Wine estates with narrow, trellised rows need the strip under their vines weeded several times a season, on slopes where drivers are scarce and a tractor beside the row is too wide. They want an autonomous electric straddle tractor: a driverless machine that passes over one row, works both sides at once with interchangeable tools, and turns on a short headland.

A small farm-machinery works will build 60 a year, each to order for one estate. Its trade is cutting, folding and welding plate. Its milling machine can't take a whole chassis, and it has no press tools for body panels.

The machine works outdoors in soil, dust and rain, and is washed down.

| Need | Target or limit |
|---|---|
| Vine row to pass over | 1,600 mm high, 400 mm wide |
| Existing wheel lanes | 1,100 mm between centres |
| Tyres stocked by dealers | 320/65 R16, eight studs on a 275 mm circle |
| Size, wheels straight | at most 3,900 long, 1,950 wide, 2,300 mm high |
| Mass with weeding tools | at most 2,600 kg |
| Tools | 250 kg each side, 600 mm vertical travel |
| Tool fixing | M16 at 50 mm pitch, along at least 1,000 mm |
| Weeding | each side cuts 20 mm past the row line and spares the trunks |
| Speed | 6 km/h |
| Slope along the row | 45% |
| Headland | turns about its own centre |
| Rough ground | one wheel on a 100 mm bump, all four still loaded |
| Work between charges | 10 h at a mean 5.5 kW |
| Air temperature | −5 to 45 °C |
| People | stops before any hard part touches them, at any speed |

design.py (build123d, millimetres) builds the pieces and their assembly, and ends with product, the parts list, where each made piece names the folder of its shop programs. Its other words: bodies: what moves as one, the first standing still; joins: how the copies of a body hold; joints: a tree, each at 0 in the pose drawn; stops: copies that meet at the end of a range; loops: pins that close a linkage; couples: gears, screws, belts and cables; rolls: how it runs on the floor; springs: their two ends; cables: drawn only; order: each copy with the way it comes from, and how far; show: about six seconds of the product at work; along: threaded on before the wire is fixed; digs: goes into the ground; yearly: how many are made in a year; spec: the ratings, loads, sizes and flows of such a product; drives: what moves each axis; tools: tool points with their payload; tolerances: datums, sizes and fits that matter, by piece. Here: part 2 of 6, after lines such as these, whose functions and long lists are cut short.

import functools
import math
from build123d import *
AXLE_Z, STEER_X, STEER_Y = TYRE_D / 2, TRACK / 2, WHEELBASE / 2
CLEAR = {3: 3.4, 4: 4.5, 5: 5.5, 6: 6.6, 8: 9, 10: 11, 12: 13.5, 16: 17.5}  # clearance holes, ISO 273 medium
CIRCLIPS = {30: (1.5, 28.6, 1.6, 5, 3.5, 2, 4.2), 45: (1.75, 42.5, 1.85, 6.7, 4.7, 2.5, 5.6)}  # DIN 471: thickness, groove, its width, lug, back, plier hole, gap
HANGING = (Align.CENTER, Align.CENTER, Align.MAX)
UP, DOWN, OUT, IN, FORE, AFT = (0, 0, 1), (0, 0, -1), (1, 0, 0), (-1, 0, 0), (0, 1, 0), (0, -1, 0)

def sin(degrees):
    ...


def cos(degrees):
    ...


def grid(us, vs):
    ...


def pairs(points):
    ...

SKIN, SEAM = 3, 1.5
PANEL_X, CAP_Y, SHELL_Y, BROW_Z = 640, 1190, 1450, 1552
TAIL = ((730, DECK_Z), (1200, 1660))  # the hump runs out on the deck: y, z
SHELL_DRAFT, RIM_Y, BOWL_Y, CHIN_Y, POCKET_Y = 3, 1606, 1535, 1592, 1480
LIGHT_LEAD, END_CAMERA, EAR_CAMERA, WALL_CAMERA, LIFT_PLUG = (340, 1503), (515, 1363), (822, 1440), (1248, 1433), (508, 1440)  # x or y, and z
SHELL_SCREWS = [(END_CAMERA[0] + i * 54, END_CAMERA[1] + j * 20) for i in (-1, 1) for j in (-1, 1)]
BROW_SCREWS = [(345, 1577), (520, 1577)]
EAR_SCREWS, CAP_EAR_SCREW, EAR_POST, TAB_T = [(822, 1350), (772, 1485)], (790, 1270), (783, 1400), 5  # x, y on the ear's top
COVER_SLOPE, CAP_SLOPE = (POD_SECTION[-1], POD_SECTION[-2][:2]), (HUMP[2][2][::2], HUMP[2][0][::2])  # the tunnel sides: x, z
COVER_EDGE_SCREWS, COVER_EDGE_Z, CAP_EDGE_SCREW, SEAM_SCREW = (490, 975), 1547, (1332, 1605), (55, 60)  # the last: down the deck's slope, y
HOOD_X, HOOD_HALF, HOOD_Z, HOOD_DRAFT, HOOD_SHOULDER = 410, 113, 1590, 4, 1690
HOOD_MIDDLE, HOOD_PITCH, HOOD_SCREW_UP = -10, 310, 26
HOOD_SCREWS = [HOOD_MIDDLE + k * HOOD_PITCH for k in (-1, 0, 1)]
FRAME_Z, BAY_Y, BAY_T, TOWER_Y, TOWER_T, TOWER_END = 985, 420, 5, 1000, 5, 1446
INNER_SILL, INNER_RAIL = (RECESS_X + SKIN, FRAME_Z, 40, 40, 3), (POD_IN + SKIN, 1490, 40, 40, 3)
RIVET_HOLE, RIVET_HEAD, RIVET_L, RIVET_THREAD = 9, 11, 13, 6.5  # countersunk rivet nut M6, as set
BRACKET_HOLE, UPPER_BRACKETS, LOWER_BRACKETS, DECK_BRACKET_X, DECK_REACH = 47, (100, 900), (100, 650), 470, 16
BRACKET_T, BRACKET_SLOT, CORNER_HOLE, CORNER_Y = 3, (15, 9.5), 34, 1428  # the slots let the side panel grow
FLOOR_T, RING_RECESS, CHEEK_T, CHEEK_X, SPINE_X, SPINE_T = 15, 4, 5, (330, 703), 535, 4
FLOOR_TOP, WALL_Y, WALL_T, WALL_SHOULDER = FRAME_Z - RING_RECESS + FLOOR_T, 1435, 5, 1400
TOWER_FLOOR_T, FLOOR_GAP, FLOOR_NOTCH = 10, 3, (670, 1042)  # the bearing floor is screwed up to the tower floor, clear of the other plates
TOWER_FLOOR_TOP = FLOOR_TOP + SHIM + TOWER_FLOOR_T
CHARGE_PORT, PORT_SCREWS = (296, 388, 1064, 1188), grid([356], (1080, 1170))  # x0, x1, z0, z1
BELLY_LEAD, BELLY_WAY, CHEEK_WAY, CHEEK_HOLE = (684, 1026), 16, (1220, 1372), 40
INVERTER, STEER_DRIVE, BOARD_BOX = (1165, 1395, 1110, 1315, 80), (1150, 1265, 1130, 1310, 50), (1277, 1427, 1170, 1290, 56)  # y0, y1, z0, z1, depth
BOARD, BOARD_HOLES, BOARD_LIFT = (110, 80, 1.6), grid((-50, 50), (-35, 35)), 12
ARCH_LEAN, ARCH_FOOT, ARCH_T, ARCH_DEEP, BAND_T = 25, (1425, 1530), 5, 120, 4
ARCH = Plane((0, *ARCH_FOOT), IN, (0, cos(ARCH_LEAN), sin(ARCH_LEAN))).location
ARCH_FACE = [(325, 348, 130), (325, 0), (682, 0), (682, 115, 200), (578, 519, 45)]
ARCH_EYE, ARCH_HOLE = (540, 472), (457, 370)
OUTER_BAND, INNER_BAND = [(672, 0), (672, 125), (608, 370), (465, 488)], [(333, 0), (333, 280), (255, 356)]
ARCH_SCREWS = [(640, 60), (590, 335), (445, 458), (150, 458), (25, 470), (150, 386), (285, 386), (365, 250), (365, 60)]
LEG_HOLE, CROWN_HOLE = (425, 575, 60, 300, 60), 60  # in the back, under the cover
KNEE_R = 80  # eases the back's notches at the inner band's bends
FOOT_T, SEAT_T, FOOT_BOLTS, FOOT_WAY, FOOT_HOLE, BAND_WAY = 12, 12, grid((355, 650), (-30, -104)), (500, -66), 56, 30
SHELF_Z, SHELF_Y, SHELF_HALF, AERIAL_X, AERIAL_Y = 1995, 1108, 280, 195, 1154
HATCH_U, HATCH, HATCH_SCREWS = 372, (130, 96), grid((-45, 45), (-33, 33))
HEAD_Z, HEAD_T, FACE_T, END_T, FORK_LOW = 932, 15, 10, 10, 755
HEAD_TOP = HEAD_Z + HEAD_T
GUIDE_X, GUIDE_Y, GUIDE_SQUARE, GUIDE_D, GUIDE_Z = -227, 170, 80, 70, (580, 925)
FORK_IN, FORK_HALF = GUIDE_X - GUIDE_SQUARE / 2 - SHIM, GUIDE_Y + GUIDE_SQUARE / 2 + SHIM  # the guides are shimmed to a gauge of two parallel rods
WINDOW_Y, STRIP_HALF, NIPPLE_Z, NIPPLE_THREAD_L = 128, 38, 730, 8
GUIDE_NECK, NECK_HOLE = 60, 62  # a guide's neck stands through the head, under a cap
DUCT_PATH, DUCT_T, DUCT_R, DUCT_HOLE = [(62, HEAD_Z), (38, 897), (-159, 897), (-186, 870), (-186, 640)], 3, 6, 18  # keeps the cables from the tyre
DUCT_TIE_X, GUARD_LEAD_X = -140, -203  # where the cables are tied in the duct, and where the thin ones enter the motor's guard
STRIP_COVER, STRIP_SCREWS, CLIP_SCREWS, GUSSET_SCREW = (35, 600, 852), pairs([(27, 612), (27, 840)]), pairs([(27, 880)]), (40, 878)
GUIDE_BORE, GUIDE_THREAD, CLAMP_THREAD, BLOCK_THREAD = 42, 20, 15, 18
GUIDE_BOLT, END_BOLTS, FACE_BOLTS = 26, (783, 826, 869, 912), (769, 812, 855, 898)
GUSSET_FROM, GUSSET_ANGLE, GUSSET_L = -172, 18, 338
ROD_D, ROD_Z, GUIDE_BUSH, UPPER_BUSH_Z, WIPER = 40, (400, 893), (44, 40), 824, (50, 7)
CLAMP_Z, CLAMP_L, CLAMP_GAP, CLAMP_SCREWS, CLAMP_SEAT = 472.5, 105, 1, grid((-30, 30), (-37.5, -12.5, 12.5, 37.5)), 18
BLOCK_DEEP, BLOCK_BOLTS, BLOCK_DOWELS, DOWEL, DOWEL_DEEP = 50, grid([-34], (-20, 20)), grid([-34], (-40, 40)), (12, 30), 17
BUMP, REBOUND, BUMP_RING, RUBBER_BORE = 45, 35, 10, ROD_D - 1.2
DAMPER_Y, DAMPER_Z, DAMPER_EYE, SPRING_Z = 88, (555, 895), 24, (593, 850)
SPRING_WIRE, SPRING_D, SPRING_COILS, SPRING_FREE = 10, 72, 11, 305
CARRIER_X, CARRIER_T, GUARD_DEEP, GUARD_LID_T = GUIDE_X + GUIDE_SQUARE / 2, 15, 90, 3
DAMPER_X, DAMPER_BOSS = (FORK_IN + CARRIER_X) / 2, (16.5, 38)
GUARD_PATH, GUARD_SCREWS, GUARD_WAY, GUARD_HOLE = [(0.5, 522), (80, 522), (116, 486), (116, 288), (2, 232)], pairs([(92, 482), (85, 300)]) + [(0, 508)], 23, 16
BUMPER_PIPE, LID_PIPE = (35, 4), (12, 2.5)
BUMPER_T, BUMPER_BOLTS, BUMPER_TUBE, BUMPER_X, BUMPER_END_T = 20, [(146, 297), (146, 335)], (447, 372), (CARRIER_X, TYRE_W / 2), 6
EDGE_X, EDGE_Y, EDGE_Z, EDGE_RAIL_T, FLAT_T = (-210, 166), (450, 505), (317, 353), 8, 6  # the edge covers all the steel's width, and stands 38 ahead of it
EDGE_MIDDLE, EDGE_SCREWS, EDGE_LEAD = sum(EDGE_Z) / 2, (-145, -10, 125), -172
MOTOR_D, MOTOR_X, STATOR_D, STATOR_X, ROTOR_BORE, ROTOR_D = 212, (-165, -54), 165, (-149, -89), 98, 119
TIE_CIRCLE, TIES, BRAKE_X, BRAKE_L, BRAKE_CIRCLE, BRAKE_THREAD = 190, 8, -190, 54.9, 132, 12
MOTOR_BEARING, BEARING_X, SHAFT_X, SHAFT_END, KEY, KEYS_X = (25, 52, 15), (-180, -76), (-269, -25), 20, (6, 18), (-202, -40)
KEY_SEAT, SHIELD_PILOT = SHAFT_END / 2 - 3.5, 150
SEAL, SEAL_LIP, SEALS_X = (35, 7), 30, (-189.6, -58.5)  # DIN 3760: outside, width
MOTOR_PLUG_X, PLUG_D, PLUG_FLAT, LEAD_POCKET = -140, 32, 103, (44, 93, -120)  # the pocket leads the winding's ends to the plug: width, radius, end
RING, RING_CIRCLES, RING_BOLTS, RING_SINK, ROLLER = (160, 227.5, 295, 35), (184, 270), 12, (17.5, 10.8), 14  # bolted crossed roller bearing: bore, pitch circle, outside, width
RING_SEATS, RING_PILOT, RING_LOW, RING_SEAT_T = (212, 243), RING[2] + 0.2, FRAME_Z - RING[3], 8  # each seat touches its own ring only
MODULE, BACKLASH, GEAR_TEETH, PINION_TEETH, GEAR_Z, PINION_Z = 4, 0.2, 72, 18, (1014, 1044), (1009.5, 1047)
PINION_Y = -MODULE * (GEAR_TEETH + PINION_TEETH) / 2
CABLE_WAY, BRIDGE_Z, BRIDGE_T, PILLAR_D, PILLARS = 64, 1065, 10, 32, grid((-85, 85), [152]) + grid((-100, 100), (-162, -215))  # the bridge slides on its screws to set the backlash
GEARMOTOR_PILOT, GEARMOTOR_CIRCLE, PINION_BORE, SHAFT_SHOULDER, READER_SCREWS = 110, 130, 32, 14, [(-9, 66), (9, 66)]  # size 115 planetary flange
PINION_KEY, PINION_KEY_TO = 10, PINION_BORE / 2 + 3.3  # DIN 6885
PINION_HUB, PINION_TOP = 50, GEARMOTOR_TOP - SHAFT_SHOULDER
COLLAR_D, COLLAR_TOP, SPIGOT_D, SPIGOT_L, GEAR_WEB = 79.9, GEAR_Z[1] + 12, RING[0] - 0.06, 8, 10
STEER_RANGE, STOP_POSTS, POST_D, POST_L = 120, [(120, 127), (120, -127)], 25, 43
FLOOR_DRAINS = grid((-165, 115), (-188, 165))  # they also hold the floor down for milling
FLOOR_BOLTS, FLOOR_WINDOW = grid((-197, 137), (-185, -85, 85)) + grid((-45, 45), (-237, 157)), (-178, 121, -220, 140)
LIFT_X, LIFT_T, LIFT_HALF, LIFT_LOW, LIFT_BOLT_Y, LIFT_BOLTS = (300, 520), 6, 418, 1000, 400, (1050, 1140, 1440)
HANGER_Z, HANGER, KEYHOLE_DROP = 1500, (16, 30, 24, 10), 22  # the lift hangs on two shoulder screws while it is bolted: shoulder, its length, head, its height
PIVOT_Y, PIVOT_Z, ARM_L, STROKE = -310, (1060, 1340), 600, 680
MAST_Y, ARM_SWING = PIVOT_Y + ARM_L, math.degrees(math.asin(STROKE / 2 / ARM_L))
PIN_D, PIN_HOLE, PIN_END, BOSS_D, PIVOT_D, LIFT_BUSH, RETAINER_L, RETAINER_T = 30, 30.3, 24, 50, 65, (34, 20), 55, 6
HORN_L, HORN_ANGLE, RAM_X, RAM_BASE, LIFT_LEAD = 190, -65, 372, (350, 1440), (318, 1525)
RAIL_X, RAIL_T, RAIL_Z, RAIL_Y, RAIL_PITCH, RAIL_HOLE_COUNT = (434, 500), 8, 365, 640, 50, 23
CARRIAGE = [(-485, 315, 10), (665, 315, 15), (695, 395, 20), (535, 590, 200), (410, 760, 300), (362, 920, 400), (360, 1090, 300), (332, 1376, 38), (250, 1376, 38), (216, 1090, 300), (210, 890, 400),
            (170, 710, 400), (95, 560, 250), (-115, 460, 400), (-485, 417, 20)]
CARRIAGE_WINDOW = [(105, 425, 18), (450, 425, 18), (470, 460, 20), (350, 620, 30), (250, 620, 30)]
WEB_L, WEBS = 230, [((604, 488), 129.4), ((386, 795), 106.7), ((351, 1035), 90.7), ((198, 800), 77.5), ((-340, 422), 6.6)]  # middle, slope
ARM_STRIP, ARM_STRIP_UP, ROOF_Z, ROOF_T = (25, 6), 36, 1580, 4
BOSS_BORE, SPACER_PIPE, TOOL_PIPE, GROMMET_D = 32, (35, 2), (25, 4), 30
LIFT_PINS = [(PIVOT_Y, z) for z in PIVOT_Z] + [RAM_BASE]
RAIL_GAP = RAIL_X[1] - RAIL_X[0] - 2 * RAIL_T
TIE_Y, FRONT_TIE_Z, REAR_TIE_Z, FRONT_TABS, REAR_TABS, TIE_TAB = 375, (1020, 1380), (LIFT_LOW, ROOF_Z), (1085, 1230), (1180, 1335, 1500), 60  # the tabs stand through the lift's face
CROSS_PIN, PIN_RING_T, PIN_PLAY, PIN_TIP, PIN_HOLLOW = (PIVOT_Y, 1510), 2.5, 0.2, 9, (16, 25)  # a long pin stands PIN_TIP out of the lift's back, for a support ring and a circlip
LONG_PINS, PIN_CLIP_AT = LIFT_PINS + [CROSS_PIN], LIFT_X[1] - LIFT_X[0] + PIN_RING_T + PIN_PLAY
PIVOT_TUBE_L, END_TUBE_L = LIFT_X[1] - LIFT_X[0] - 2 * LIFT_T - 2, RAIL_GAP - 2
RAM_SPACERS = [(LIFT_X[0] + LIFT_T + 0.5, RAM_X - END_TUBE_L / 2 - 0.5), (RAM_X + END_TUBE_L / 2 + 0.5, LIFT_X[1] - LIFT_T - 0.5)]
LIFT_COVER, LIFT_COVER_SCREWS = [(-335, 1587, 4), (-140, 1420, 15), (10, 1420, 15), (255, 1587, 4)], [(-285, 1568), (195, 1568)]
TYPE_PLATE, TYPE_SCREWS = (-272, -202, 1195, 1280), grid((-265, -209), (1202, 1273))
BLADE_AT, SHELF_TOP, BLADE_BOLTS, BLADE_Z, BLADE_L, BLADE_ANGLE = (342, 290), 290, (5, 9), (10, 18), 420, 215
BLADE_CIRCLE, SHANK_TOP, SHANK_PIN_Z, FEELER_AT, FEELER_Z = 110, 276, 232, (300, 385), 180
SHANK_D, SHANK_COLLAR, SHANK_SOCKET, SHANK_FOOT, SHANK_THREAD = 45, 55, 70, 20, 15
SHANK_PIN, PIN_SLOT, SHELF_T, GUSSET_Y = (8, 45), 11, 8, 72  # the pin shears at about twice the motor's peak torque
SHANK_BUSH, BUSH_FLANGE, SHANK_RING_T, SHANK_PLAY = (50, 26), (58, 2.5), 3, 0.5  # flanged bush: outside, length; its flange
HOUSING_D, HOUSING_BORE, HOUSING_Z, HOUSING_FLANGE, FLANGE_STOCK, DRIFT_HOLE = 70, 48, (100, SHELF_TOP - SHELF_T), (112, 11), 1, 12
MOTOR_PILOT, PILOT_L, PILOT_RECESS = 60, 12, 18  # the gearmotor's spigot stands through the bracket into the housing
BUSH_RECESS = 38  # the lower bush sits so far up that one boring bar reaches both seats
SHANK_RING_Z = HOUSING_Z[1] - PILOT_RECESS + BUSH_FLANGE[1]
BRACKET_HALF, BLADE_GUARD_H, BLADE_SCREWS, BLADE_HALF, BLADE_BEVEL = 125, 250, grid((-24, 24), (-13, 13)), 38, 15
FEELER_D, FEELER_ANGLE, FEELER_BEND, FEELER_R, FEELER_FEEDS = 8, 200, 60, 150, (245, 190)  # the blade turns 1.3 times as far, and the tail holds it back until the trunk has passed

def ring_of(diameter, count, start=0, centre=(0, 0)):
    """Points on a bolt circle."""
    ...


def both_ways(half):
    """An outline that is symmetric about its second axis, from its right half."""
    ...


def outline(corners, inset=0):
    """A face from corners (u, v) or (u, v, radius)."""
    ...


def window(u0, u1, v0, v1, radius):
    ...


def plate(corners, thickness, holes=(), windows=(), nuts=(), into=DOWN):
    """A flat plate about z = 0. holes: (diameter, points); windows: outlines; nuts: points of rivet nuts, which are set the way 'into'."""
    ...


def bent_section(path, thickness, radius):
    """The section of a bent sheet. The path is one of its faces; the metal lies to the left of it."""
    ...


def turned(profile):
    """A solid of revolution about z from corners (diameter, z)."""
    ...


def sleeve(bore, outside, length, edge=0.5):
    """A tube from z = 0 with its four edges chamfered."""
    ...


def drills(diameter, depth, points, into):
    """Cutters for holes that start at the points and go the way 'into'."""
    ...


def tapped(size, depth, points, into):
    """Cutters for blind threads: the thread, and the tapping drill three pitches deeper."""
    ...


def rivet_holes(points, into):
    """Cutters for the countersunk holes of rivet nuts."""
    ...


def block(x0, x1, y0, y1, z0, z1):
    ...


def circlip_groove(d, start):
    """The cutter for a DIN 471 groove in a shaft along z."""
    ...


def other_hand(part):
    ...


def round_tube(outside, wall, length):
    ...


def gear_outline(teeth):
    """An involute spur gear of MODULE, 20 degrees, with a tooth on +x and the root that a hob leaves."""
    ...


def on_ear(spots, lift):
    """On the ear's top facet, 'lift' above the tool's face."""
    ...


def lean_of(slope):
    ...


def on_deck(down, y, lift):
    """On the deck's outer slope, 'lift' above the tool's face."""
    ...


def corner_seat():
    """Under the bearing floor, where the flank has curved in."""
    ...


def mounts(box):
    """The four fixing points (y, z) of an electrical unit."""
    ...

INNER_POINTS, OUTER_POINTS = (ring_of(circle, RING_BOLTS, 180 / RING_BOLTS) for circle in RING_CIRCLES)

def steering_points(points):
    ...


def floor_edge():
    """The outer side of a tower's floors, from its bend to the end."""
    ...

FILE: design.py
def bearing_floor_blank():
    inner, back, corner_screw = INNER_RAIL[0] + INNER_RAIL[2] + FLOOR_GAP, TOWER_Y + TOWER_T + FLOOR_GAP, (corner_seat() * Pos(-CORNER_HOLE, 0)).position
    return plate([(inner, back), (FLOOR_NOTCH[0], back), (*FLOOR_NOTCH, 8), (floor_edge()[0][0], FLOOR_NOTCH[1]), *floor_edge(), (inner, TOWER_END)], FLOOR_T,
                 [(RING_SEATS[1], steering_points([(0, 0)])), (10, steering_points(OUTER_POINTS)), (12, steering_points(PILLARS + FLOOR_BOLTS)), (POST_D + 0.4, steering_points(STOP_POSTS)),
                  (6, [(corner_screw.X, corner_screw.Y)]), (CLEAR[6], steering_points(FLOOR_DRAINS))])


def make_bearing_floor():
    """The slewing ring's seat and pilot are milled once the stop posts are welded in. The plate goes on the frame with shims, which keep it flat."""
    with BuildPart() as floor:
        add(bearing_floor_blank())
        add(drills(RING_PILOT, RING_RECESS, [(STEER_X, STEER_Y, -FLOOR_T / 2)], UP), mode=Mode.SUBTRACT)
    return floor.part


def make_left_bearing_floor():
    return other_hand(make_bearing_floor())


def make_stop_post():
    with BuildPart() as post:
        Cylinder(POST_D / 2, POST_L, align=HANGING)
    return post.part


def arch_point(v, w):
    """y and z of a point in the front arch's side view."""
    point = (ARCH * Pos(0, v, w)).position
    return point.Y, point.Z


def cheek(screws, way):
    front, back = arch_point(-FOOT_T - SEAT_T, 4), arch_point(-FOOT_T - SEAT_T, -150)
    edge = [(TOWER_Y + TOWER_T, TOWER_FLOOR_TOP), (WALL_Y + WALL_T, TOWER_FLOOR_TOP), (WALL_Y + WALL_T, 1480), front, back, (1200, back[1], 200), (TOWER_Y + TOWER_T, 1510)]
    return plate(edge, CHEEK_T, [(CLEAR[6], screws), (CHEEK_HOLE, [way])], [window(1045, 1125, 1070, 1330, 38)])


def make_inner_cheek():
    """The tunnel camera's plug stands in its cable hole."""
    return cheek(mounts(INVERTER), WALL_CAMERA)


def board_box_mounts():
    return [((BOARD_BOX[0] + BOARD_BOX[1]) / 2 + side * 30, (BOARD_BOX[2] + BOARD_BOX[3]) / 2) for side in (-1, 1)]


def make_outer_cheek():
    return cheek(mounts(STEER_DRIVE) + board_box_mounts(), CHEEK_WAY)


def make_tower_wall():
    """Closes the tower to a box, so that the arch's side load reaches the floor as shear. The steering drive goes in through its window, the foot bolts past its shoulders."""
    left, right, top = CHEEK_X[0] + CHEEK_T, CHEEK_X[1], arch_point(-FOOT_T - SEAT_T, 0)[1] - 0.1
    edge = [(left, TOWER_FLOOR_TOP), (right, TOWER_FLOOR_TOP), (right, WALL_SHOULDER), (625, WALL_SHOULDER, 25), (625, top), (380, top), (380, WALL_SHOULDER, 25), (left, WALL_SHOULDER)]
    way = [(378, 1020, 15), (682, 1020, 15), (682, 1115, 60), (664, 1205, 60), (END_CAMERA[0], 1420, 40), (400, 1260, 60), (378, 1115, 60)]
    return plate(edge, WALL_T, [(CLEAR[8], PORT_SCREWS)], [way])


def make_ear_plate():
    """Lies under the ear's top, and holds side panel and corner cap there."""
    middle = Plane(on_ear([EAR_POST], 0)[0])
    local = lambda spots: [tuple(middle.to_local_coords(place.position))[:2] for place in on_ear(spots, 0)]
    edge = local([(772, 1254), (804, 1254), (840, 1350), (784, 1502), (754, 1502), (762, 1380)])
    return plate([(*corner, 10) for corner in edge], TAB_T, [(6, local(EAR_SCREWS + [CAP_EAR_SCREW]))])


def make_ear_post():
    root = CHEEK_X[1] + CHEEK_T
    outer, inner = (place.position for place in on_ear([(EAR_POST[0] + aside, EAR_POST[1] + CHEEK_T / 2 + 1) for aside in (18, -18)], -TAB_T))
    return plate([(root, 1400), (root + 12, 1400), (outer.X, outer.Z - 15), (outer.X, outer.Z), (inner.X, inner.Z), (root + 12, 1478), (root, 1478)], CHEEK_T)


def rail_tab(slope, z, half_width, above):
    """Stands on the inner rail, behind a panel's tunnel side."""
    lean = lean_of(slope)
    below = (z - INNER_RAIL[1] - INNER_RAIL[3] - (SKIN + TAB_T) * sin(lean)) / cos(lean)
    return plate([(-half_width, -above, 4), (half_width, -above, 4), (half_width, below), (-half_width, below)], TAB_T, [(6, [(0, 0)])])


def make_cover_tab():
    return rail_tab(COVER_SLOPE, COVER_EDGE_Z, 18, 10)


def make_cap_tab():
    return rail_tab(CAP_SLOPE, CAP_EDGE_SCREW[1], 25, 14)


def make_seam_bracket():
    """On the spine, under the seam of the two top covers."""
    spot, face = lambda down: tuple(on_deck(down, 0, 0).position)[::2], SPINE_X + SPINE_T
    way = Plane(on_deck(0, 0, 0)).z_dir
    with BuildPart() as bracket:
        extrude(bent_section([spot(SEAM_SCREW[0] + 18), spot(24), (face, 1556), (face, 1520)], 3, 4), amount=SEAM_SCREW[1] + 20, both=True)
        add(rivet_holes([(*spot(SEAM_SCREW[0]), side * SEAM_SCREW[1]) for side in (-1, 1)], (-way.X, -way.Z, 0)), mode=Mode.SUBTRACT)
    return bracket.part


def make_arch_seat():
    return plate([(320, -140, 5), (CHEEK_X[1] + CHEEK_T + 4, -140, 5), (CHEEK_X[1] + CHEEK_T + 4, 4, 5), (320, 4, 5)], SEAT_T, [(CLEAR[12], FOOT_BOLTS), (FOOT_HOLE, [FOOT_WAY])])


def deck_bracket(rise, drop):
    """An angle whose top lies under the top cover. Its screws stand on x = 0."""
    with BuildPart() as bracket:
        extrude(bent_section([(14, 0), (-DECK_REACH, 0), (-DECK_REACH - drop * sin(rise), -drop * cos(rise))], 3, 4), amount=70, both=True)
        add(rivet_holes([(0, 0, -50), (0, 0, 50)], AFT), mode=Mode.SUBTRACT)
    return bracket.part


def tail_rise():
    return math.degrees(math.atan2(TAIL[1][1] - TAIL[0][1], TAIL[1][0] - TAIL[0][0]))


def make_deck_bracket():
    return deck_bracket(0, 50)


def make_tail_bracket():
    return deck_bracket(tail_rise(), 70)


def make_shell_bracket():
    left, right, back, front = END_CAMERA[0] - 95, END_CAMERA[0] + 95, WALL_Y + WALL_T, POCKET_Y - SKIN
    with BuildPart() as bracket:
        extrude(bent_section([(right, back), (right, front), (left, front), (left, back)], 3, 5), amount=35, both=True)
        add(rivet_holes([(x, front, z - END_CAMERA[1]) for x, z in SHELL_SCREWS], AFT), mode=Mode.SUBTRACT)
        add(drills(40, 3, [(END_CAMERA[0], front, 0)], AFT), mode=Mode.SUBTRACT)
    return bracket.part


# ================================================================ Arches: welded boxes behind a face plate
def make_arch_face():
    return plate(both_ways(ARCH_FACE), ARCH_T, [(32, pairs([ARCH_EYE])), (18, pairs([ARCH_HOLE]))])


def make_outer_band():
    top = OUTER_BAND[-1][1]
    with BuildPart() as band:
        extrude(bent_section(both_ways(OUTER_BAND), BAND_T, 8), amount=ARCH_DEEP / 2, both=True)
        add(drills(BAND_WAY, BAND_T, [(0, top, 0)], AFT), mode=Mode.SUBTRACT)
        for u in (-HATCH_U, HATCH_U):
            add(drills(50, BAND_T, [(u, top, 0)], AFT), mode=Mode.SUBTRACT)
            add(rivet_holes([(u + a, top, b) for a, b in HATCH_SCREWS], AFT), mode=Mode.SUBTRACT)
    return band.part


def make_inner_band():
    with BuildPart() as band:
        extrude(bent_section(both_ways(INNER_BAND)[::-1], BAND_T, 8), amount=ARCH_DEEP / 2, both=True)
    return band.part


def arch_back_outline(knee=8):
    return [OUTER_BAND[0], *[(*p, 12) for p in both_ways(OUTER_BAND)[1:-1]], both_ways(OUTER_BAND)[-1], both_ways(INNER_BAND)[-1], *[(*p, knee) for p in both_ways(INNER_BAND)[-2:0:-1]], INNER_BAND[0]]


def make_arch_back():
    """Closes the box, which carries the twist between the two sides. The cables are reached by a hole over each foot, and one at the crown's grommet"""
    leg, crown = window(*LEG_HOLE), (0, (INNER_BAND[-1][1] + OUTER_BAND[-1][1]) / 2)
    return plate(arch_back_outline(KNEE_R), BAND_T, [(CROWN_HOLE, [crown])], [leg, [(-u, v, r) for u, v, r in leg]], pairs(ARCH_SCREWS), UP)


def make_arch_cover():
    return plate(arch_back_outline(), 2, [(CLEAR[6], pairs(ARCH_SCREWS))])


def make_arch_foot():
    return plate(window(322, 686, -136, 3, 5), FOOT_T, [(12, FOOT_BOLTS), (FOOT_HOLE, [FOOT_WAY])])


def make_arch_hatch():
    return plate(window(-HATCH[0] / 2, HATCH[0] / 2, -HATCH[1] / 2, HATCH[1] / 2, 8), 2, [(CLEAR[6], HATCH_SCREWS)])


def make_aerial_shelf():
    slope = math.tan(math.radians(ARCH_LEAN))
    front = ARCH_FOOT[0] - (SHELF_Z - ARCH_FOOT[1]) * slope - ARCH_T / cos(ARCH_LEAN)
    band_y, band_z = arch_point(OUTER_BAND[-1][1], 0)
    with BuildPart() as shelf:
        extrude(bent_section([(front, SHELF_Z), (SHELF_Y, SHELF_Z), (SHELF_Y, band_z - (band_y - SHELF_Y - 3) * slope)], 3, 5), amount=SHELF_HALF, both=True)
        add(drills(12.5, 3, [(AERIAL_Y, SHELF_Z, x) for x in (-AERIAL_X, 0, AERIAL_X)], AFT), mode=Mode.SUBTRACT)
    return shelf.part


def make_brow_bracket():
    """Carries the corner cap's brow. x: forward; y: across, from between its screws"""
    root = ARCH_FOOT[0] - (BROW_Z - SKIN - 4 - ARCH_FOOT[1]) * math.tan(math.radians(ARCH_LEAN))
    (left, tip), (right, _) = BROW_SCREWS
    half, edge = (right - left) / 2, 2 * RIVET_HOLE
    return plate([(root, -half - edge), (tip + edge, -half - edge, 8), (tip + edge, half + edge, 8), (root, half + edge)], 4, [], [window(root + 35, tip - 25, 20 - half, half - 20, 15)], grid([tip], (-half, half)))


# ================================================================ Fork and suspension
def make_fork_head():
    side = FORK_HALF + END_T
    edge = [(y, x, r) for x, y, r in [(FORK_IN - FACE_T, side, 3), (GUSSET_FROM, side + 1, 60), (165, 116, 70), (200, 0, 200)]]
    return plate([(x, y, r) for y, x, r in both_ways(edge)], HEAD_T, [(CABLE_WAY, [(0, 0)]), (CLEAR[10], INNER_POINTS), (NECK_HOLE, grid([GUIDE_X], (-GUIDE_Y, GUIDE_Y)))])


def ring_seat_blank():
    with BuildPart() as blank:
        with BuildSketch():
            Circle(RING_SEATS[0] / 2)
            Circle(140 / 2, mode=Mode.SUBTRACT)
            with Locations(*INNER_POINTS):
                Circle(CLEAR[10] / 2, mode=Mode.SUBTRACT)
        extrude(amount=RING_SEAT_T / 2, both=True)
    return blank.part


RING_SEAT_Z = RING_LOW - HEAD_TOP - RING_SEAT_T / 2


def make_ring_seat():
    """Welded on the fork head, then milled flat, with a spigot for the slewing ring's bore"""
    with BuildPart() as seat:
        add(ring_seat_blank())
        with BuildSketch(Plane.XY.offset(RING_SEAT_Z)):
            Circle(RING_SEATS[0])
            Circle(SPIGOT_D / 2, mode=Mode.SUBTRACT)
        extrude(amount=RING_SEAT_T, mode=Mode.SUBTRACT)
    return seat.part


def make_fork_face():
    side = FORK_HALF + END_T
    edge = [(side, HEAD_Z), (side, FORK_LOW, 8), (WINDOW_Y, FORK_LOW, 8), (WINDOW_Y, 864, 30), (STRIP_HALF, 864, 30), (STRIP_HALF, 585, 15)]
    holes = [(CLEAR[10], pairs(grid([GUIDE_Y + GUIDE_BOLT], FACE_BOLTS))), (CLEAR[16], pairs([(DAMPER_Y, DAMPER_Z[1])])), (5, STRIP_SCREWS + CLIP_SCREWS)]
    return plate(both_ways(edge), FACE_T, holes, [window(-17, 17, 650, 820, 12)])


def make_strip_cover():
    """Over the window through which the cables are laid in the duct."""
    half, low, top = STRIP_COVER
    return plate(window(-half, half, low, top, 4), 2, [(CLEAR[5], STRIP_SCREWS)])


def make_duct_floor():
    """Its holes let the two fork screws over it in, and water out; the small ones take the cables' ties."""
    with BuildPart() as floor:
        extrude(bent_section(DUCT_PATH, DUCT_T, DUCT_R), amount=STRIP_HALF, both=True)
        add(drills(DUCT_HOLE, DUCT_T, [(x, DUCT_PATH[1][1], y) for x, y in INNER_POINTS if x < 0 and abs(y) < STRIP_HALF], AFT), mode=Mode.SUBTRACT)
        add(drills(6, DUCT_T, [(DUCT_TIE_X, DUCT_PATH[1][1], y) for y in (-26, -12, 12, 26)], AFT), mode=Mode.SUBTRACT)
    return floor.part


def make_duct_wall():
    mouth, ramp, *knees, foot = DUCT_PATH
    return plate([mouth, (*ramp, DUCT_R), *[(*knee, DUCT_R + DUCT_T) for knee in knees], foot, (FORK_IN, foot[1]), (FORK_IN, HEAD_Z)], DUCT_T)


def make_fork_end():
    edge = [(FORK_IN, HEAD_Z), (GUSSET_FROM, HEAD_Z), (GUSSET_FROM, 800), (-190, FORK_LOW, 8), (FORK_IN, FORK_LOW)]
    return plate(edge, END_T, [(CLEAR[10], grid([GUIDE_X - GUIDE_BOLT], END_BOLTS))])


def make_fork_gusset():
    return plate([(0, HEAD_Z), (GUSSET_L, HEAD_Z), (GUSSET_L, HEAD_Z - 15), (50, 848, 60), (0, 805)], FACE_T, [(8, [GUSSET_SCREW])])


def make_stop_lug():
    """Meets the rubber buffers 5 degrees past the steering range"""
    return plate([(-205, HEAD_TOP), (-152, HEAD_TOP), (-152, HEAD_TOP + 29, 4), (-195, HEAD_TOP + 29, 4)], 12)


@functools.cache
def make_guide():
    """Square where it is bolted, round below and at the neck. Its bore holds two bushes, a wiper and a cap."""
    (low, top), (seat, bush), (wide, deep), half = GUIDE_Z, GUIDE_BUSH, WIPER, GUIDE_SQUARE / 2
    with BuildPart() as guide:
        add(block(-half, half, -half, half, FORK_LOW, top))
        add(turned([(0, top), (GUIDE_NECK, top), (GUIDE_NECK, HEAD_TOP - 1), (GUIDE_NECK - 2, HEAD_TOP), (0, HEAD_TOP)]))
        add(turned([(0, low), (GUIDE_D - 4, low), (GUIDE_D, low + 2), (GUIDE_D, FORK_LOW), (0, FORK_LOW)]))
        add(turned([(0, low), (wide + 1, low), (wide, low + 0.5), (wide, low + deep), (seat + 2, low + deep), (seat, low + deep + 1), (seat, low + deep + bush), (GUIDE_BORE, low + deep + bush),
                    (GUIDE_BORE, UPPER_BUSH_Z), (seat, UPPER_BUSH_Z), (seat, UPPER_BUSH_Z + bush), (seat + 2, UPPER_BUSH_Z + bush + 2), (seat + 2, HEAD_TOP), (0, HEAD_TOP)]), mode=Mode.SUBTRACT)
        add(tapped(10, GUIDE_THREAD, [(-half, GUIDE_BOLT, z) for z in FACE_BOLTS], OUT), mode=Mode.SUBTRACT)
        add(tapped(10, GUIDE_THREAD, [(-GUIDE_BOLT, half, z) for z in END_BOLTS], AFT), mode=Mode.SUBTRACT)
        add(drills(6, NIPPLE_THREAD_L, [(0, GUIDE_D / 2, NIPPLE_Z)], AFT) + drills(5, GUIDE_D / 2, [(0, GUIDE_D / 2, NIPPLE_Z)], AFT), mode=Mode.SUBTRACT)
    return guide.part


def make_left_guide():
    with BuildPart() as guide:
        add(make_guide().mirror(Plane.XZ))
    return guide.part


def make_guide_rod():
    length = ROD_Z[1] - ROD_Z[0]
    return turned([(0, 0), (ROD_D - 2, 0), (ROD_D, 2), (ROD_D, length - 2), (ROD_D - 2, length), (0, length)])


def make_clamp_block():
    half = GUIDE_SQUARE / 2
    with BuildPart() as clamp:
        add(block(-half, half, -BLOCK_DEEP, -CLAMP_GAP / 2, -CLAMP_L / 2, CLAMP_L / 2))
        Cylinder(ROD_D / 2, CLAMP_L, mode=Mode.SUBTRACT)
        add(tapped(6, CLAMP_THREAD, [(x, -CLAMP_GAP / 2, z) for x, z in CLAMP_SCREWS], AFT), mode=Mode.SUBTRACT)
        add(tapped(12, BLOCK_THREAD, [(half, y, z) for y, z in BLOCK_BOLTS], IN), mode=Mode.SUBTRACT)
        dowel_hole = turned([(0, 0), (DOWEL[0], 0), (DOWEL[0], DOWEL_DEEP), (0, DOWEL_DEEP + 0.3 * DOWEL[0])])
        add([Plane(origin=(half, y, z), z_dir=IN) * dowel_hole for y, z in BLOCK_DOWELS], mode=Mode.SUBTRACT)
    return clamp.part


def make_clamp_cap():
    with BuildPart() as cap:
        with BuildSketch():
            Circle(GUIDE_SQUARE / 2)
            Circle(ROD_D / 2, mode=Mode.SUBTRACT)
        extrude(amount=CLAMP_L / 2, both=True)
        split(bisect_by=Plane.XZ.offset(-CLAMP_GAP / 2), keep=Keep.BOTTOM)
        add(drills(CLEAR[6], 40, [(x, 0, z) for x, z in CLAMP_SCREWS], FORE), mode=Mode.SUBTRACT)
        add(drills(12, 40, [(x, CLAMP_SEAT, z) for x, z in CLAMP_SCREWS], FORE), mode=Mode.SUBTRACT)
    return cap.part


def make_bump_ring():
    return round_tube(66, (66 - RUBBER_BORE) / 2, BUMP_RING)


def make_spring():
    return round_tube(SPRING_D, SPRING_WIRE, SPRING_Z[1] - SPRING_Z[0])


def make_damper_spacer():
    """A boss, welded on; its bolt only clamps the damper's eye to it."""
    return sleeve(*DAMPER_BOSS, CARRIER_X - DAMPER_X - DAMPER_EYE / 2)


def on_blocks(points):
    return pairs([(GUIDE_Y + y, CLAMP_Z + z) for y, z in points])


def make_carrier_plate():
    edge = [(0, 222, 60), (128, 280), (GUIDE_Y, 280, 8), (GUIDE_Y, 530, 10), (118, 578, 15), (52, 578, 10), (40, 524, 8)]
    return plate(both_ways(edge), CARRIER_T, [(SHIELD_PILOT + 3, [(0, AXLE_Z)]), (CLEAR[12], ring_of(TIE_CIRCLE, TIES, 22.5, (0, AXLE_Z)) + on_blocks(BLOCK_BOLTS)), (DOWEL[0], on_blocks(BLOCK_DOWELS)),
                                              (CLEAR[16], pairs([(DAMPER_Y, DAMPER_Z[0])])), (12, pairs(BUMPER_BOLTS)), (6, GUARD_SCREWS)])


def make_motor_guard():
    with BuildPart() as guard:
        extrude(bent_section(GUARD_PATH[::-1], 2, 4), amount=GUARD_DEEP / 2, both=True)
        add(drills(GUARD_HOLE, 2, [(GUARD_WAY, GUARD_PATH[0][1], GUARD_LEAD_X - CARRIER_X + GUARD_DEEP / 2)], AFT), mode=Mode.SUBTRACT)
    return guard.part


def make_left_motor_guard():
    with BuildPart() as guard:
        add(make_motor_guard().mirror(Plane.XY))
    return guard.part


def make_guard_lid():
    return plate(both_ways([(0, 205, 70), (150, 278, 20), (150, 470, 20), (100, 524, 15)]), GUARD_LID_T, [(CLEAR[6], GUARD_SCREWS)])


def make_lid_spacer():
    return round_tube(*LID_PIPE, GUARD_DEEP)


def make_bumper_arm():
    back, (y, z), half = EDGE_Y[0], BUMPER_TUBE, BUMPER_PIPE[0] / 2 + 2.5
    edge = [(122, 280, 6), (375, 280, 80), (back, 310, 6), (back, 355, 2), (y + half, 359, 4), (y + half, z + half, 16), (y - half, z + half, 16), (420, 350, 25), (360, 328, 60), (215, 328, 60), (172, 352, 20), (122, 352, 6)]
    return plate(edge, BUMPER_T, [(CLEAR[12], BUMPER_BOLTS)])


def make_bumper_tube():
    return round_tube(*BUMPER_PIPE, BUMPER_X[1] - BUMPER_X[0])


def make_bumper_end():
    back, (y, z), half = EDGE_Y[0], BUMPER_TUBE, BUMPER_PIPE[0] / 2 + 1
    return plate([(y - half, EDGE_Z[0], 8), (back, EDGE_Z[0]), (back, 354), (y + half, 357, 4), (y + half, z + half, 17), (y - half, z + half, 17)], BUMPER_END_T)

def make_bumper_flat():
    """Under the tube; the safety edge is screwed to its front."""
    (left, right), top = BUMPER_X, BUMPER_TUBE[1] - BUMPER_PIPE[0] / 2
    return plate([(left, EDGE_Z[0]), (right, EDGE_Z[0]), (right, top), (left, top)], FLAT_T, [(CLEAR[6], grid(EDGE_SCREWS, [EDGE_MIDDLE])), (10, [(EDGE_LEAD, EDGE_MIDDLE)])])


# ================================================================ Wheel motor, along z
def tie_holes(start, depth):
    return drills(CLEAR[12], depth, [(x, y, start) for x, y in ring_of(TIE_CIRCLE, TIES, 22.5)], UP)


def motor_housing_blank():
    (back, front), seat, (_, outside, wide), winding = MOTOR_X, BEARING_X[1], MOTOR_BEARING, STATOR_D - 5
    return turned([(STATOR_D + 2, back), (MOTOR_D - 2, back), (MOTOR_D, back + 1), (MOTOR_D, front - 1), (MOTOR_D - 2, front), (159.95, front), (159.95, front + 2.5), (159, front + 3),
                   (SEAL[0] + 1, front + 3), (SEAL[0], front + 2.5), (SEAL[0], SEALS_X[1]), (SEAL_LIP, SEALS_X[1]), (SEAL_LIP, seat + wide + 1), (44, seat + wide + 1),
                   (44, seat + wide), (outside, seat + wide), (outside, seat + 0.5), (outside + 1, seat), (winding, seat), (winding, STATOR_X[1]), (STATOR_D, STATOR_X[1]), (STATOR_D, back + 1)])


def make_motor_housing():
    """Its seal keeps the hub's oil out of the motor."""
    (back, front), (wide, reach, end) = MOTOR_X, LEAD_POCKET
    with BuildPart() as housing:
        add(motor_housing_blank())
        add(tie_holes(back, front - back), mode=Mode.SUBTRACT)
        with BuildSketch(Plane.XY.offset(back)):
            add(outline(window(-wide / 2, wide / 2, STATOR_D / 2 - 15, reach, 6)))
        extrude(amount=end - back, mode=Mode.SUBTRACT)
        add(block(-40, 40, PLUG_FLAT, MOTOR_D, back, MOTOR_PLUG_X + 22), mode=Mode.SUBTRACT)
        add(drills(PLUG_D, PLUG_FLAT - reach, [(0, PLUG_FLAT, MOTOR_PLUG_X)], AFT), mode=Mode.SUBTRACT)  # M32 x 1.5
    return housing.part


def make_motor_shield():
    """Closes the motor, seats its rear bearing and seal, and is the brake's friction face. The motor's two joints take flange sealant."""
    face, back, seat, outside = CARRIER_X + CARRIER_T, MOTOR_X[0], BEARING_X[0] - 0.3, MOTOR_BEARING[1]
    with BuildPart() as shield:
        add(turned([(SEAL[0] + 1, BRAKE_X), (SHIELD_PILOT - 2, BRAKE_X), (SHIELD_PILOT, BRAKE_X + 1), (SHIELD_PILOT, face), (MOTOR_D - 2, face), (MOTOR_D, face + 1), (MOTOR_D, back - 1), (MOTOR_D - 2, back), (STATOR_D - 0.12, back),
                    (STATOR_D - 0.12, back + 2.5), (STATOR_D - 1, back + 3), (outside + 1, back + 3), (outside, back + 2.5), (outside, seat), (44, seat), (44, seat - 1),
                    (SEAL_LIP, seat - 1), (SEAL_LIP, SEALS_X[0] + SEAL[1]), (SEAL[0], SEALS_X[0] + SEAL[1]), (SEAL[0], BRAKE_X + 0.5)]))
        add(tie_holes(face, back - face), mode=Mode.SUBTRACT)
        add(tapped(6, BRAKE_THREAD, [(x, y, BRAKE_X) for x, y in ring_of(BRAKE_CIRCLE, 3, 90)], UP), mode=Mode.SUBTRACT)
    return shield.part


def key_solid(width, length, height):
    """A DIN 6885 A key lying along z, from y = 0 outward."""
    with BuildPart(mode=Mode.PRIVATE) as key:
        with BuildSketch(Plane.XZ):
            SlotOverall(length, width, rotation=90)
        extrude(amount=-height)
    return key.part


def make_motor_shaft():
    (tail, nose), (rear, front), (bore, _, wide), (a, b) = SHAFT_X, BEARING_X, MOTOR_BEARING, STATOR_X
    end, drum = SHAFT_END, ROTOR_BORE - 0.05
    with BuildPart() as shaft:
        add(turned([(0, tail), (end - 2, tail), (end, tail + 1), (end, rear - 1), (bore - 1, rear - 1), (bore, rear - 0.5), (bore, rear + wide), (32, rear + wide), (32, a), (drum - 2, a), (drum, a + 1), (drum, b),
                    (102, b), (102, b + 3), (32, b + 3), (32, front), (bore, front), (bore, front + wide + 0.5), (bore - 1, front + wide + 1), (end, front + wide + 1), (end, nose - 1), (end - 2, nose), (0, nose)]))
        for z in KEYS_X:
            add(Pos(0, KEY_SEAT, z) * key_solid(*KEY, 8), mode=Mode.SUBTRACT)
    return shaft.part


# ================================================================ Steering drive
def steering_gear_blank(rim):
    (low, top), end, hub = GEAR_Z, FRAME_Z - SPIGOT_L, RING_SEATS[0]
    return turned([(148, end), (RING[0] - 2, end), (SPIGOT_D, end + 1), (SPIGOT_D, FRAME_Z), (hub, FRAME_Z), (hub, low - 3), (hub + 6, low), (rim, low), (rim, top), (COLLAR_D, top),
                   (COLLAR_D, COLLAR_TOP - 1), (COLLAR_D - 2, COLLAR_TOP), (CABLE_WAY + 4, COLLAR_TOP), (CABLE_WAY, COLLAR_TOP - 2), (CABLE_WAY, top - GEAR_WEB), (142, top - GEAR_WEB), (148, top - GEAR_WEB - 3)])


def make_steering_gear():
    with BuildPart() as gear:
        with BuildSketch(Plane.XY.offset(GEAR_Z[0])):
            add(gear_outline(GEAR_TEETH))
            Circle(110, mode=Mode.SUBTRACT)
        extrude(amount=GEAR_Z[1] - GEAR_Z[0])
        add(steering_gear_blank(240))
        add(drills(CLEAR[10], 80, [(x, y, GEAR_Z[1]) for x, y in INNER_POINTS], DOWN), mode=Mode.SUBTRACT)
    return gear.part


def pinion_blank(rim):
    bore, (low, top), hub = PINION_BORE, PINION_Z, PINION_HUB
    return turned([(bore + 1, low), (rim, low), (rim, top), (hub + 4, top), (hub, top + 2), (hub, PINION_TOP - 1), (hub - 2, PINION_TOP), (bore + 1, PINION_TOP), (bore, PINION_TOP - 0.5), (bore, low + 0.5)])


def make_steering_pinion():
    low, top = PINION_Z
    with BuildPart() as pinion:
        with BuildSketch(Plane.XY.offset(low)):
            add(gear_outline(PINION_TEETH))
            Circle(PINION_HUB / 2, mode=Mode.SUBTRACT)
        extrude(amount=top - low)
        add(pinion_blank(PINION_HUB + 8))
        add(block(0, PINION_KEY_TO, -PINION_KEY / 2, PINION_KEY / 2, low, PINION_TOP), mode=Mode.SUBTRACT)
    return pinion.part


def make_motor_bridge():
    edge = [(-118, -248, 15), (118, -248, 15), (118, -140, 40), (103, 170, 15), (-103, 170, 15), (-118, -140, 40)]
    holes = [(CABLE_WAY + 6, [(0, 0)]), (GEARMOTOR_PILOT + 0.3, [(0, PINION_Y)]), (8, ring_of(GEARMOTOR_CIRCLE, 4, 45, (0, PINION_Y))), (CLEAR[12], PILLARS), (CLEAR[4], READER_SCREWS)]
    return plate(edge, BRIDGE_T, holes, [window(-55, 55, 95, 145, 20), window(-70, 70, -100, -55, 20)])


def make_bridge_pillar():
    return sleeve(13, PILLAR_D, BRIDGE_Z - FLOOR_TOP)


# ================================================================ Tool lift
def retainer_screws():
    """Where the long pins' retainers are screwed on."""
    return [(y, z + RETAINER_L) for y, z in LIFT_PINS] + [(CROSS_PIN[0], CROSS_PIN[1] - RETAINER_L)]


def make_lift_face():
    edge = [(150, 1075, 60), (230, LIFT_LOW, 30), (LIFT_HALF, LIFT_LOW, 15), (LIFT_HALF, 1560, 25), (380, HOOD_Z)]
    lower = [(-205, 1110, 10), (-10, 1130, 10), (-10, 1190, 10), (-90, 1225, 15), (-205, 1175, 10)]
    upper = [(-275, 1555, 10), (-134, 1434, 10), (6, 1434, 10), (183, 1555, 10)]
    neck, head, half = HANGER[0] + 1, HANGER[2] + 1.5, LIFT_T / 2 + 0.3
    holes = [(PIN_HOLE, LONG_PINS), (6, retainer_screws() + LIFT_COVER_SCREWS), (3, TYPE_SCREWS), (CLEAR[16], pairs(grid([LIFT_BOLT_Y], LIFT_BOLTS))), (GROMMET_D, [LIFT_LEAD]),
             (neck, pairs([(LIFT_BOLT_Y, HANGER_Z)])), (head, pairs([(LIFT_BOLT_Y, HANGER_Z - KEYHOLE_DROP)]))]
    keyholes = [[(y + side * neck / 2, z) for side, z in ((-1, HANGER_Z), (1, HANGER_Z), (1, HANGER_Z - KEYHOLE_DROP), (-1, HANGER_Z - KEYHOLE_DROP))] for y in (-LIFT_BOLT_Y, LIFT_BOLT_Y)]
    slots = [window(y - half, y + half, z - TIE_TAB / 2 - 1, z + TIE_TAB / 2 + 1, 0.5) for y, z in grid([TIE_Y], FRONT_TABS) + grid([-TIE_Y], REAR_TABS)]
    return plate(both_ways(edge), LIFT_T, holes, [window(-190, 40, 1290, 1375, 38), lower, upper, window(381, 395, 1532, 1566, 4), window(-395, -381, 1532, 1566, 4), *keyholes, *slots])


def make_lift_cover():
    """Over the upper window of the lift's face."""
    return plate(LIFT_COVER, 2, [(CLEAR[6], LIFT_COVER_SCREWS)])


def make_type_plate():
    return plate(window(*TYPE_PLATE, 4), 2, [(CLEAR[3], TYPE_SCREWS)])


def make_lift_back():
    half = TIE_Y + 3
    return plate(window(-half, half, LIFT_LOW, HOOD_Z, 10), LIFT_T, [(PIN_HOLE, LONG_PINS)], [[(-230, 1070, 25), (225, 1070, 25), (-230, 1465, 25)], [(280, 1115, 25), (280, 1520, 25), (-185, 1520, 25)]])


def lift_tie(heights, tabs, windows, *more):
    """Between the lift's face and back. windows: the middle of each."""
    (low, top), left, right, tip = heights, LIFT_X[0] + LIFT_T, LIFT_X[1] - LIFT_T, LIFT_X[0] - 2
    teeth = [corner for z in tabs[::-1] for corner in ((left, z + TIE_TAB / 2), (tip, z + TIE_TAB / 2, 1.5), (tip, z - TIE_TAB / 2, 1.5), (left, z - TIE_TAB / 2))]
    return plate([(left, low), (right, low), (right, top), (left, top), *teeth], LIFT_T, windows=[*[window(left + 55, right - 55, z - 50, z + 50, 30) for z in windows], *more])


def make_front_lift_tie():
    return lift_tie(FRONT_TIE_Z, FRONT_TABS, (1125, 1275))


def make_rear_lift_tie():
    """Braces both pivots. The horn's tip swings into its lowest window."""
    return lift_tie(REAR_TIE_Z, REAR_TABS, (1310, 1470), window(RAM_X - 46, RAM_X + 46, 1110, 1200, 15))


def make_lift_roof():
    """Leads the tool's draught from the back plate to the face. The mast rises through its window"""
    left, right, half = LIFT_X[0] + LIFT_T, LIFT_X[1] - LIFT_T, TIE_Y - 10
    return plate([(left, -half), (right, -half), (right, half), (left, half)], ROOF_T, windows=[window(416, 506, -90, 305, 4), window(340, 470, -320, -150, 30)])


def make_hood_strip():
    half = HOOD_PITCH + 2 * RIVET_HOLE
    return plate(window(-2 * RIVET_HOLE, HOOD_SCREW_UP - 0.5, -half, half, 2), 4, nuts=[(0, y - HOOD_MIDDLE) for y in HOOD_SCREWS])


def link(length, radii, holes, thickness):
    """A plate round two circles on its x axis."""
    with BuildPart() as part:
        with BuildSketch():
            lean = math.degrees(math.asin((radii[0] - radii[1]) / length))
            Circle(radii[0])
            with Locations((length, 0)):
                Circle(radii[1])
            Polygon(*[(x + r * sin(lean), side * r * cos(lean)) for x, r, side in ((0, radii[0], -1), (length, radii[1], -1), (length, radii[1], 1), (0, radii[0], 1))], align=None)
            for diameter, point in holes:
                with Locations(point):
                    Circle(diameter / 2, mode=Mode.SUBTRACT)
        extrude(amount=thickness / 2, both=True)
    return part.part


def make_lift_arm():
    return link(ARM_L, (50, 42), [(PIVOT_D + 0.3, (0, 0)), (BOSS_D + 0.3, (ARM_L, 0))], RAIL_T)


def make_arm_strip():
    """Two of these close an arm's plates to a box."""
    with BuildPart() as strip:
        Box(ARM_L, ARM_STRIP[1], ARM_STRIP[0])
    return strip.part


def make_lift_horn():
    return link(HORN_L, (54, 30), [(PIVOT_D + 0.3, (0, 0)), (PIN_HOLE, (HORN_L, 0)), (6, (HORN_L - RETAINER_L, 0))], RAIL_T)


def make_pin_retainer():
    return link(RETAINER_L, (26, 12), [(PIN_END + 0.3, (0, 0)), (CLEAR[6], (RETAINER_L, 0))], RETAINER_T)


def bushed_tube(outside, length, bush, bore=None):
    """A bush is pressed in flush at each end; between them the tube's own bore may stay."""
    seat, deep = bush
    relief = [(seat, length - deep), (bore, length - deep), (bore, deep), (seat, deep)] if bore else []
    return turned([(seat + 1, 0), (outside - 2, 0), (outside, 1), (outside, length - 1), (outside - 2, length), (seat + 1, length), (seat, length - 0.5), *relief, (seat, 0.5)])


def make_pivot_tube():
    """The upper one carries the whole lift's torque from the horns to the arm."""
    return bushed_tube(PIVOT_D, PIVOT_TUBE_L, LIFT_BUSH, BOSS_BORE)


def make_end_tube():
    return bushed_tube(BOSS_D, END_TUBE_L, LIFT_BUSH)


def pin(length):
    return turned([(0, -RETAINER_T), (PIN_END - 2, -RETAINER_T), (PIN_END, 1 - RETAINER_T), (PIN_END, 0), (PIN_D, 0), (PIN_D, length - 2), (PIN_D - 2, length), (0, length)])


def long_pin_blank():
    return pin(LIFT_X[1] - LIFT_X[0] + PIN_TIP)


def make_long_pin():
    """Its retainer holds it to the lift's face, its circlip holds the lift's back on it."""
    with BuildPart() as long_pin:
        add(long_pin_blank())
        add(circlip_groove(PIN_D, PIN_CLIP_AT), mode=Mode.SUBTRACT)
        add(drills(*PIN_HOLLOW, [(0, 0, -RETAINER_T)], UP), mode=Mode.SUBTRACT)
    return long_pin.part


def make_short_pin():
    return pin(RAIL_X[1] - RAIL_X[0] + 2)


def make_short_ram_spacer():
    return round_tube(*SPACER_PIPE, RAM_SPACERS[0][1] - RAM_SPACERS[0][0])


def make_long_ram_spacer():
    return round_tube(*SPACER_PIPE, RAM_SPACERS[1][1] - RAM_SPACERS[1][0])


def make_tool_spacer():
    return round_tube(*TOOL_PIPE, RAIL_GAP)


def rail_hole(number):
    """Counted from 0 at the front."""
    return RAIL_Y - RAIL_PITCH * number, RAIL_Z


def make_carriage_plate():
    pins = [(MAST_Y, z) for z in PIVOT_Z]
    return plate(CARRIAGE, RAIL_T, [(CLEAR[16], [rail_hole(k) for k in range(RAIL_HOLE_COUNT)]), (PIN_HOLE, pins), (6, [(y, z - RETAINER_L) for y, z in pins])], [CARRIAGE_WINDOW])


def flat_bar(length):
    with BuildPart() as bar:
        Box(length, 8, RAIL_GAP)
    return bar.part


def make_rail_floor():
    return flat_bar(1120)


def make_rail_web():
    return flat_bar(WEB_L)


# ================================================================ Under-vine blade
def make_blade_bracket():
    """x and y as the machine's x and z; z along the rail."""
    aside = FEELER_AT[1] - BLADE_AT[1]
    with BuildPart() as bracket:
        extrude(bent_section([(258, HOUSING_Z[1]), (RAIL_X[0], HOUSING_Z[1]), (RAIL_X[0], RAIL_Z + 40)], SHELF_T, 18), amount=BRACKET_HALF, both=True)
        add(drills(CLEAR[16], SHELF_T, [(RAIL_X[0], RAIL_Z, rail_hole(k)[0] - BLADE_AT[1]) for k in BLADE_BOLTS], IN), mode=Mode.SUBTRACT)
        for diameter, spots in ((MOTOR_PILOT + 2, [(BLADE_AT[0], 0)]), (CLEAR[10], ring_of(BLADE_CIRCLE, 4, 45, (BLADE_AT[0], 0))), (CLEAR[6], grid((FEELER_AT[0] - 15, FEELER_AT[0] + 15), (-aside, aside)))):
            add(drills(diameter, SHELF_T, [(x, SHELF_TOP, z) for x, z in spots], AFT), mode=Mode.SUBTRACT)
    return bracket.part


def make_blade_gusset():
    upright, top = RAIL_X[0] - SHELF_T, RAIL_Z + 35
    return plate([(302, SHELF_TOP), (upright - 22, SHELF_TOP), (upright, SHELF_TOP + 22), (upright, top), (upright - 18, top), (302, SHELF_TOP + 15)], SHELF_T)


def blade_housing_blank():
    """One bore for both bushes, a recess below for the lower one's flange, and one above for the gearmotor's spigot."""
    top, seat, flange = HOUSING_Z[1] - HOUSING_Z[0], SHANK_BUSH[0], BUSH_FLANGE[0]
    step = top - PILOT_RECESS
    return turned([(flange + 2, 0), (HOUSING_D - 2, 0), (HOUSING_D, 1), (HOUSING_D, top - 1), (HOUSING_D - 2, top), (MOTOR_PILOT + 1, top), (MOTOR_PILOT, top - 0.5), (MOTOR_PILOT, step),
                   (seat + 3, step), (seat, step - 1.5), (seat, BUSH_RECESS + 1.5), (seat + 3, BUSH_RECESS), (flange + 1, BUSH_RECESS), (flange + 1, 0.5)])


def make_blade_housing():
    """Its flanged bushes take the soil's load on the shank, across and along it, so that the gearmotor gives only torque. The shear pin is driven through the cross hole."""
    with BuildPart() as housing:
        add(blade_housing_blank())
        add(drills(DRIFT_HOLE, HOUSING_D, [(-HOUSING_D / 2, 0, SHANK_PIN_Z - HOUSING_Z[0])], OUT), mode=Mode.SUBTRACT)
    return housing.part


def housing_flange(thickness):
    half = HOUSING_FLANGE[0] / 2
    return plate(window(-half, half, -half, half, 18), thickness, [(HOUSING_D + 0.3, [(0, 0)]), (CLEAR[10], ring_of(BLADE_CIRCLE, 4, 45))])


def make_housing_flange():
    """Faced once it is welded on, in the set-up that bores the housing."""
    return housing_flange(HOUSING_FLANGE[1])


def make_blade_guard():
    half = [(395, 78), (298, 78), (264, 44)]
    with BuildPart() as guard:
        extrude(bent_section(half + [(x, -y) for x, y in half[::-1]], 2, 4), amount=BLADE_GUARD_H / 2, both=True)
    return guard.part


def blade_shank_blank():
    foot, shoulder = BLADE_Z[1], HOUSING_Z[0] + BUSH_RECESS - BUSH_FLANGE[1] - SHANK_PLAY
    return turned([(0, foot), (78, foot), (80, foot + 1), (80, foot + SHANK_FOOT), (SHANK_COLLAR, foot + SHANK_FOOT + 13), (SHANK_COLLAR, shoulder - 0.5), (SHANK_COLLAR - 1, shoulder), (SHANK_D, shoulder),
                   (SHANK_D, SHANK_TOP - 0.5), (SHANK_D - 1, SHANK_TOP), (31, SHANK_TOP), (30, SHANK_TOP - 0.5), (30, SHANK_TOP - SHANK_SOCKET), (0, SHANK_TOP - SHANK_SOCKET)])


SHANK_GROOVE_Z = SHANK_RING_Z + SHANK_RING_T + CIRCLIPS[SHANK_D][0] - CIRCLIPS[SHANK_D][2]


def make_blade_shank():
    """It hangs on its circlip, also when the pin has sheared, and its collar bears on the lower bush. The pin lies in slots, and so takes no thrust."""
    foot = BLADE_Z[1]
    with BuildPart() as shank:
        add(blade_shank_blank())
        add(circlip_groove(SHANK_D, SHANK_GROOVE_Z), mode=Mode.SUBTRACT)
        with BuildSketch(Plane.YZ):
            with Locations((0, SHANK_PIN_Z)):
                SlotOverall(PIN_SLOT, SHANK_PIN[0], rotation=90)
        extrude(amount=SHANK_D, both=True, mode=Mode.SUBTRACT)
        add(tapped(10, SHANK_THREAD, [(x, y, foot) for x, y in BLADE_SCREWS], UP), mode=Mode.SUBTRACT)
    return shank.part


def blade_blank():
    edge = [(-42, -BLADE_HALF), (BLADE_L, -BLADE_HALF), (BLADE_L - 30, 15, 20), (60, BLADE_HALF, 100), (-42, BLADE_HALF, 25)]
    return plate(edge, BLADE_Z[1] - BLADE_Z[0], [(CLEAR[10], BLADE_SCREWS)])


def make_blade():
    """Its leading edge, toward -y, is ground from both faces."""
    half = (BLADE_Z[1] - BLADE_Z[0]) / 2
    back = half / math.tan(math.radians(BLADE_BEVEL))
    with BuildPart() as blade:
        add(blade_blank())
        with BuildSketch(Plane.YZ):
            for side in (-1, 1):
                add(outline([(-BLADE_HALF, side * 0.2), (back - BLADE_HALF, side * (half + 0.2)), (-BLADE_HALF, side * (half + 0.2))]))
        extrude(amount=BLADE_L + 10, both=True, mode=Mode.SUBTRACT)
    return blade.part


def make_feeler_rod():
    with BuildPart() as rod:
        with BuildLine():
            straight = Line((-15, 0), (FEELER_FEEDS[0] - 15, 0))
            bend = JernArc(straight @ 1, (1, 0), FEELER_R, FEELER_BEND)
            PolarLine(bend @ 1, FEELER_FEEDS[1], FEELER_BEND)
        with BuildSketch(Plane.YZ.offset(-15)):
            Circle(FEELER_D / 2)
        sweep()
    return rod.part


def make_corner_board():
    """Brake and lamp switches and the CAN link of one corner, and the junction of its safety wiring"""
    with BuildPart() as board:
        with BuildSketch():
            Rectangle(*BOARD[:2])
            with Locations(*BOARD_HOLES):
                Circle(3.2 / 2, mode=Mode.SUBTRACT)
        extrude(amount=BOARD[2])
    return board.part


# ================================================================ Bought parts
# name: standard, thread, length
SCREWS = {"Ring screw": ("ISO4762", 10, 35), "Fork screw": ("ISO4762", 10, 35), "Gear screw": ("ISO4762", 10, 70), "Tie bolt": ("ISO4762", 12, 150), "Block screw": ("ISO4762", 12, 30),
          "Foot bolt": ("ISO4762", 12, 25), "Upper damper bolt": ("ISO4014", 16, 90), "Lower damper bolt": ("ISO4014", 16, 90), "Guide screw": ("ISO7380", 10, 30), "Clamp screw": ("ISO4762", 6, 30),
          "Brake screw": ("ISO4762", 6, 65), "Encoder screw": ("ISO4762", 3, 6), "Lid screw": ("ISO4762", 6, 100), "Bumper screw": ("ISO4017", 12, 35), "Edge screw": ("ISO7380", 6, 12),
          "Pillar screw": ("ISO4762", 12, 90), "Gearmotor screw": ("ISO4762", 8, 20), "Pinion screw": ("ISO4017", 12, 20), "Reader screw": ("ISO4762", 4, 16), "Drive screw": ("ISO7380", 6, 12),
          "Box screw": ("ISO7380", 6, 12), "Board screw": ("ISO4762", 3, 6), "Box lid screw": ("ISO4762", 4, 12), "Cabinet screw": ("ISO7380", 8, 16), "Battery screw": ("ISO7380", 10, 20),
          "Belly screw": ("ISO4762", 4, 12), "Arch screw": ("ISO7380", 6, 16), "Hatch screw": ("ISO7380", 6, 16), "Lift bolt": ("ISO4017", 16, 30),
          "Pivot screw": ("ISO4017", 6, 12), "Mast screw": ("ISO4017", 6, 12), "Horn screw": ("ISO4017", 6, 12), "Tool bolt": ("ISO4017", 16, 100), "Blade motor screw": ("ISO4762", 10, 35),
          "Lift cover screw": ("ISO7380", 6, 8), "Type plate screw": ("ISO7380", 3, 8), "Port screw": ("ISO7380", 8, 16), "Hinge screw": ("ISO7380", 4, 16),
          "Blade screw": ("ISO7380", 10, 20), "Feeler screw": ("ISO4762", 6, 16), "Feeler set screw": ("ISO4026", 6, 8),
          "Encoder set screw": ("ISO4026", 4, 5), "Strip screw": ("ISO7380", 5, 12), "Gusset screw": ("ISO7380", 8, 10), "Floor screw": ("ISO4762", 12, 25),
          "Slope screw": ("ISO7380", 6, 12)}
NUTS = {"Damper nut": 16, "Tool nut": 16, "Hinge nut": 4}
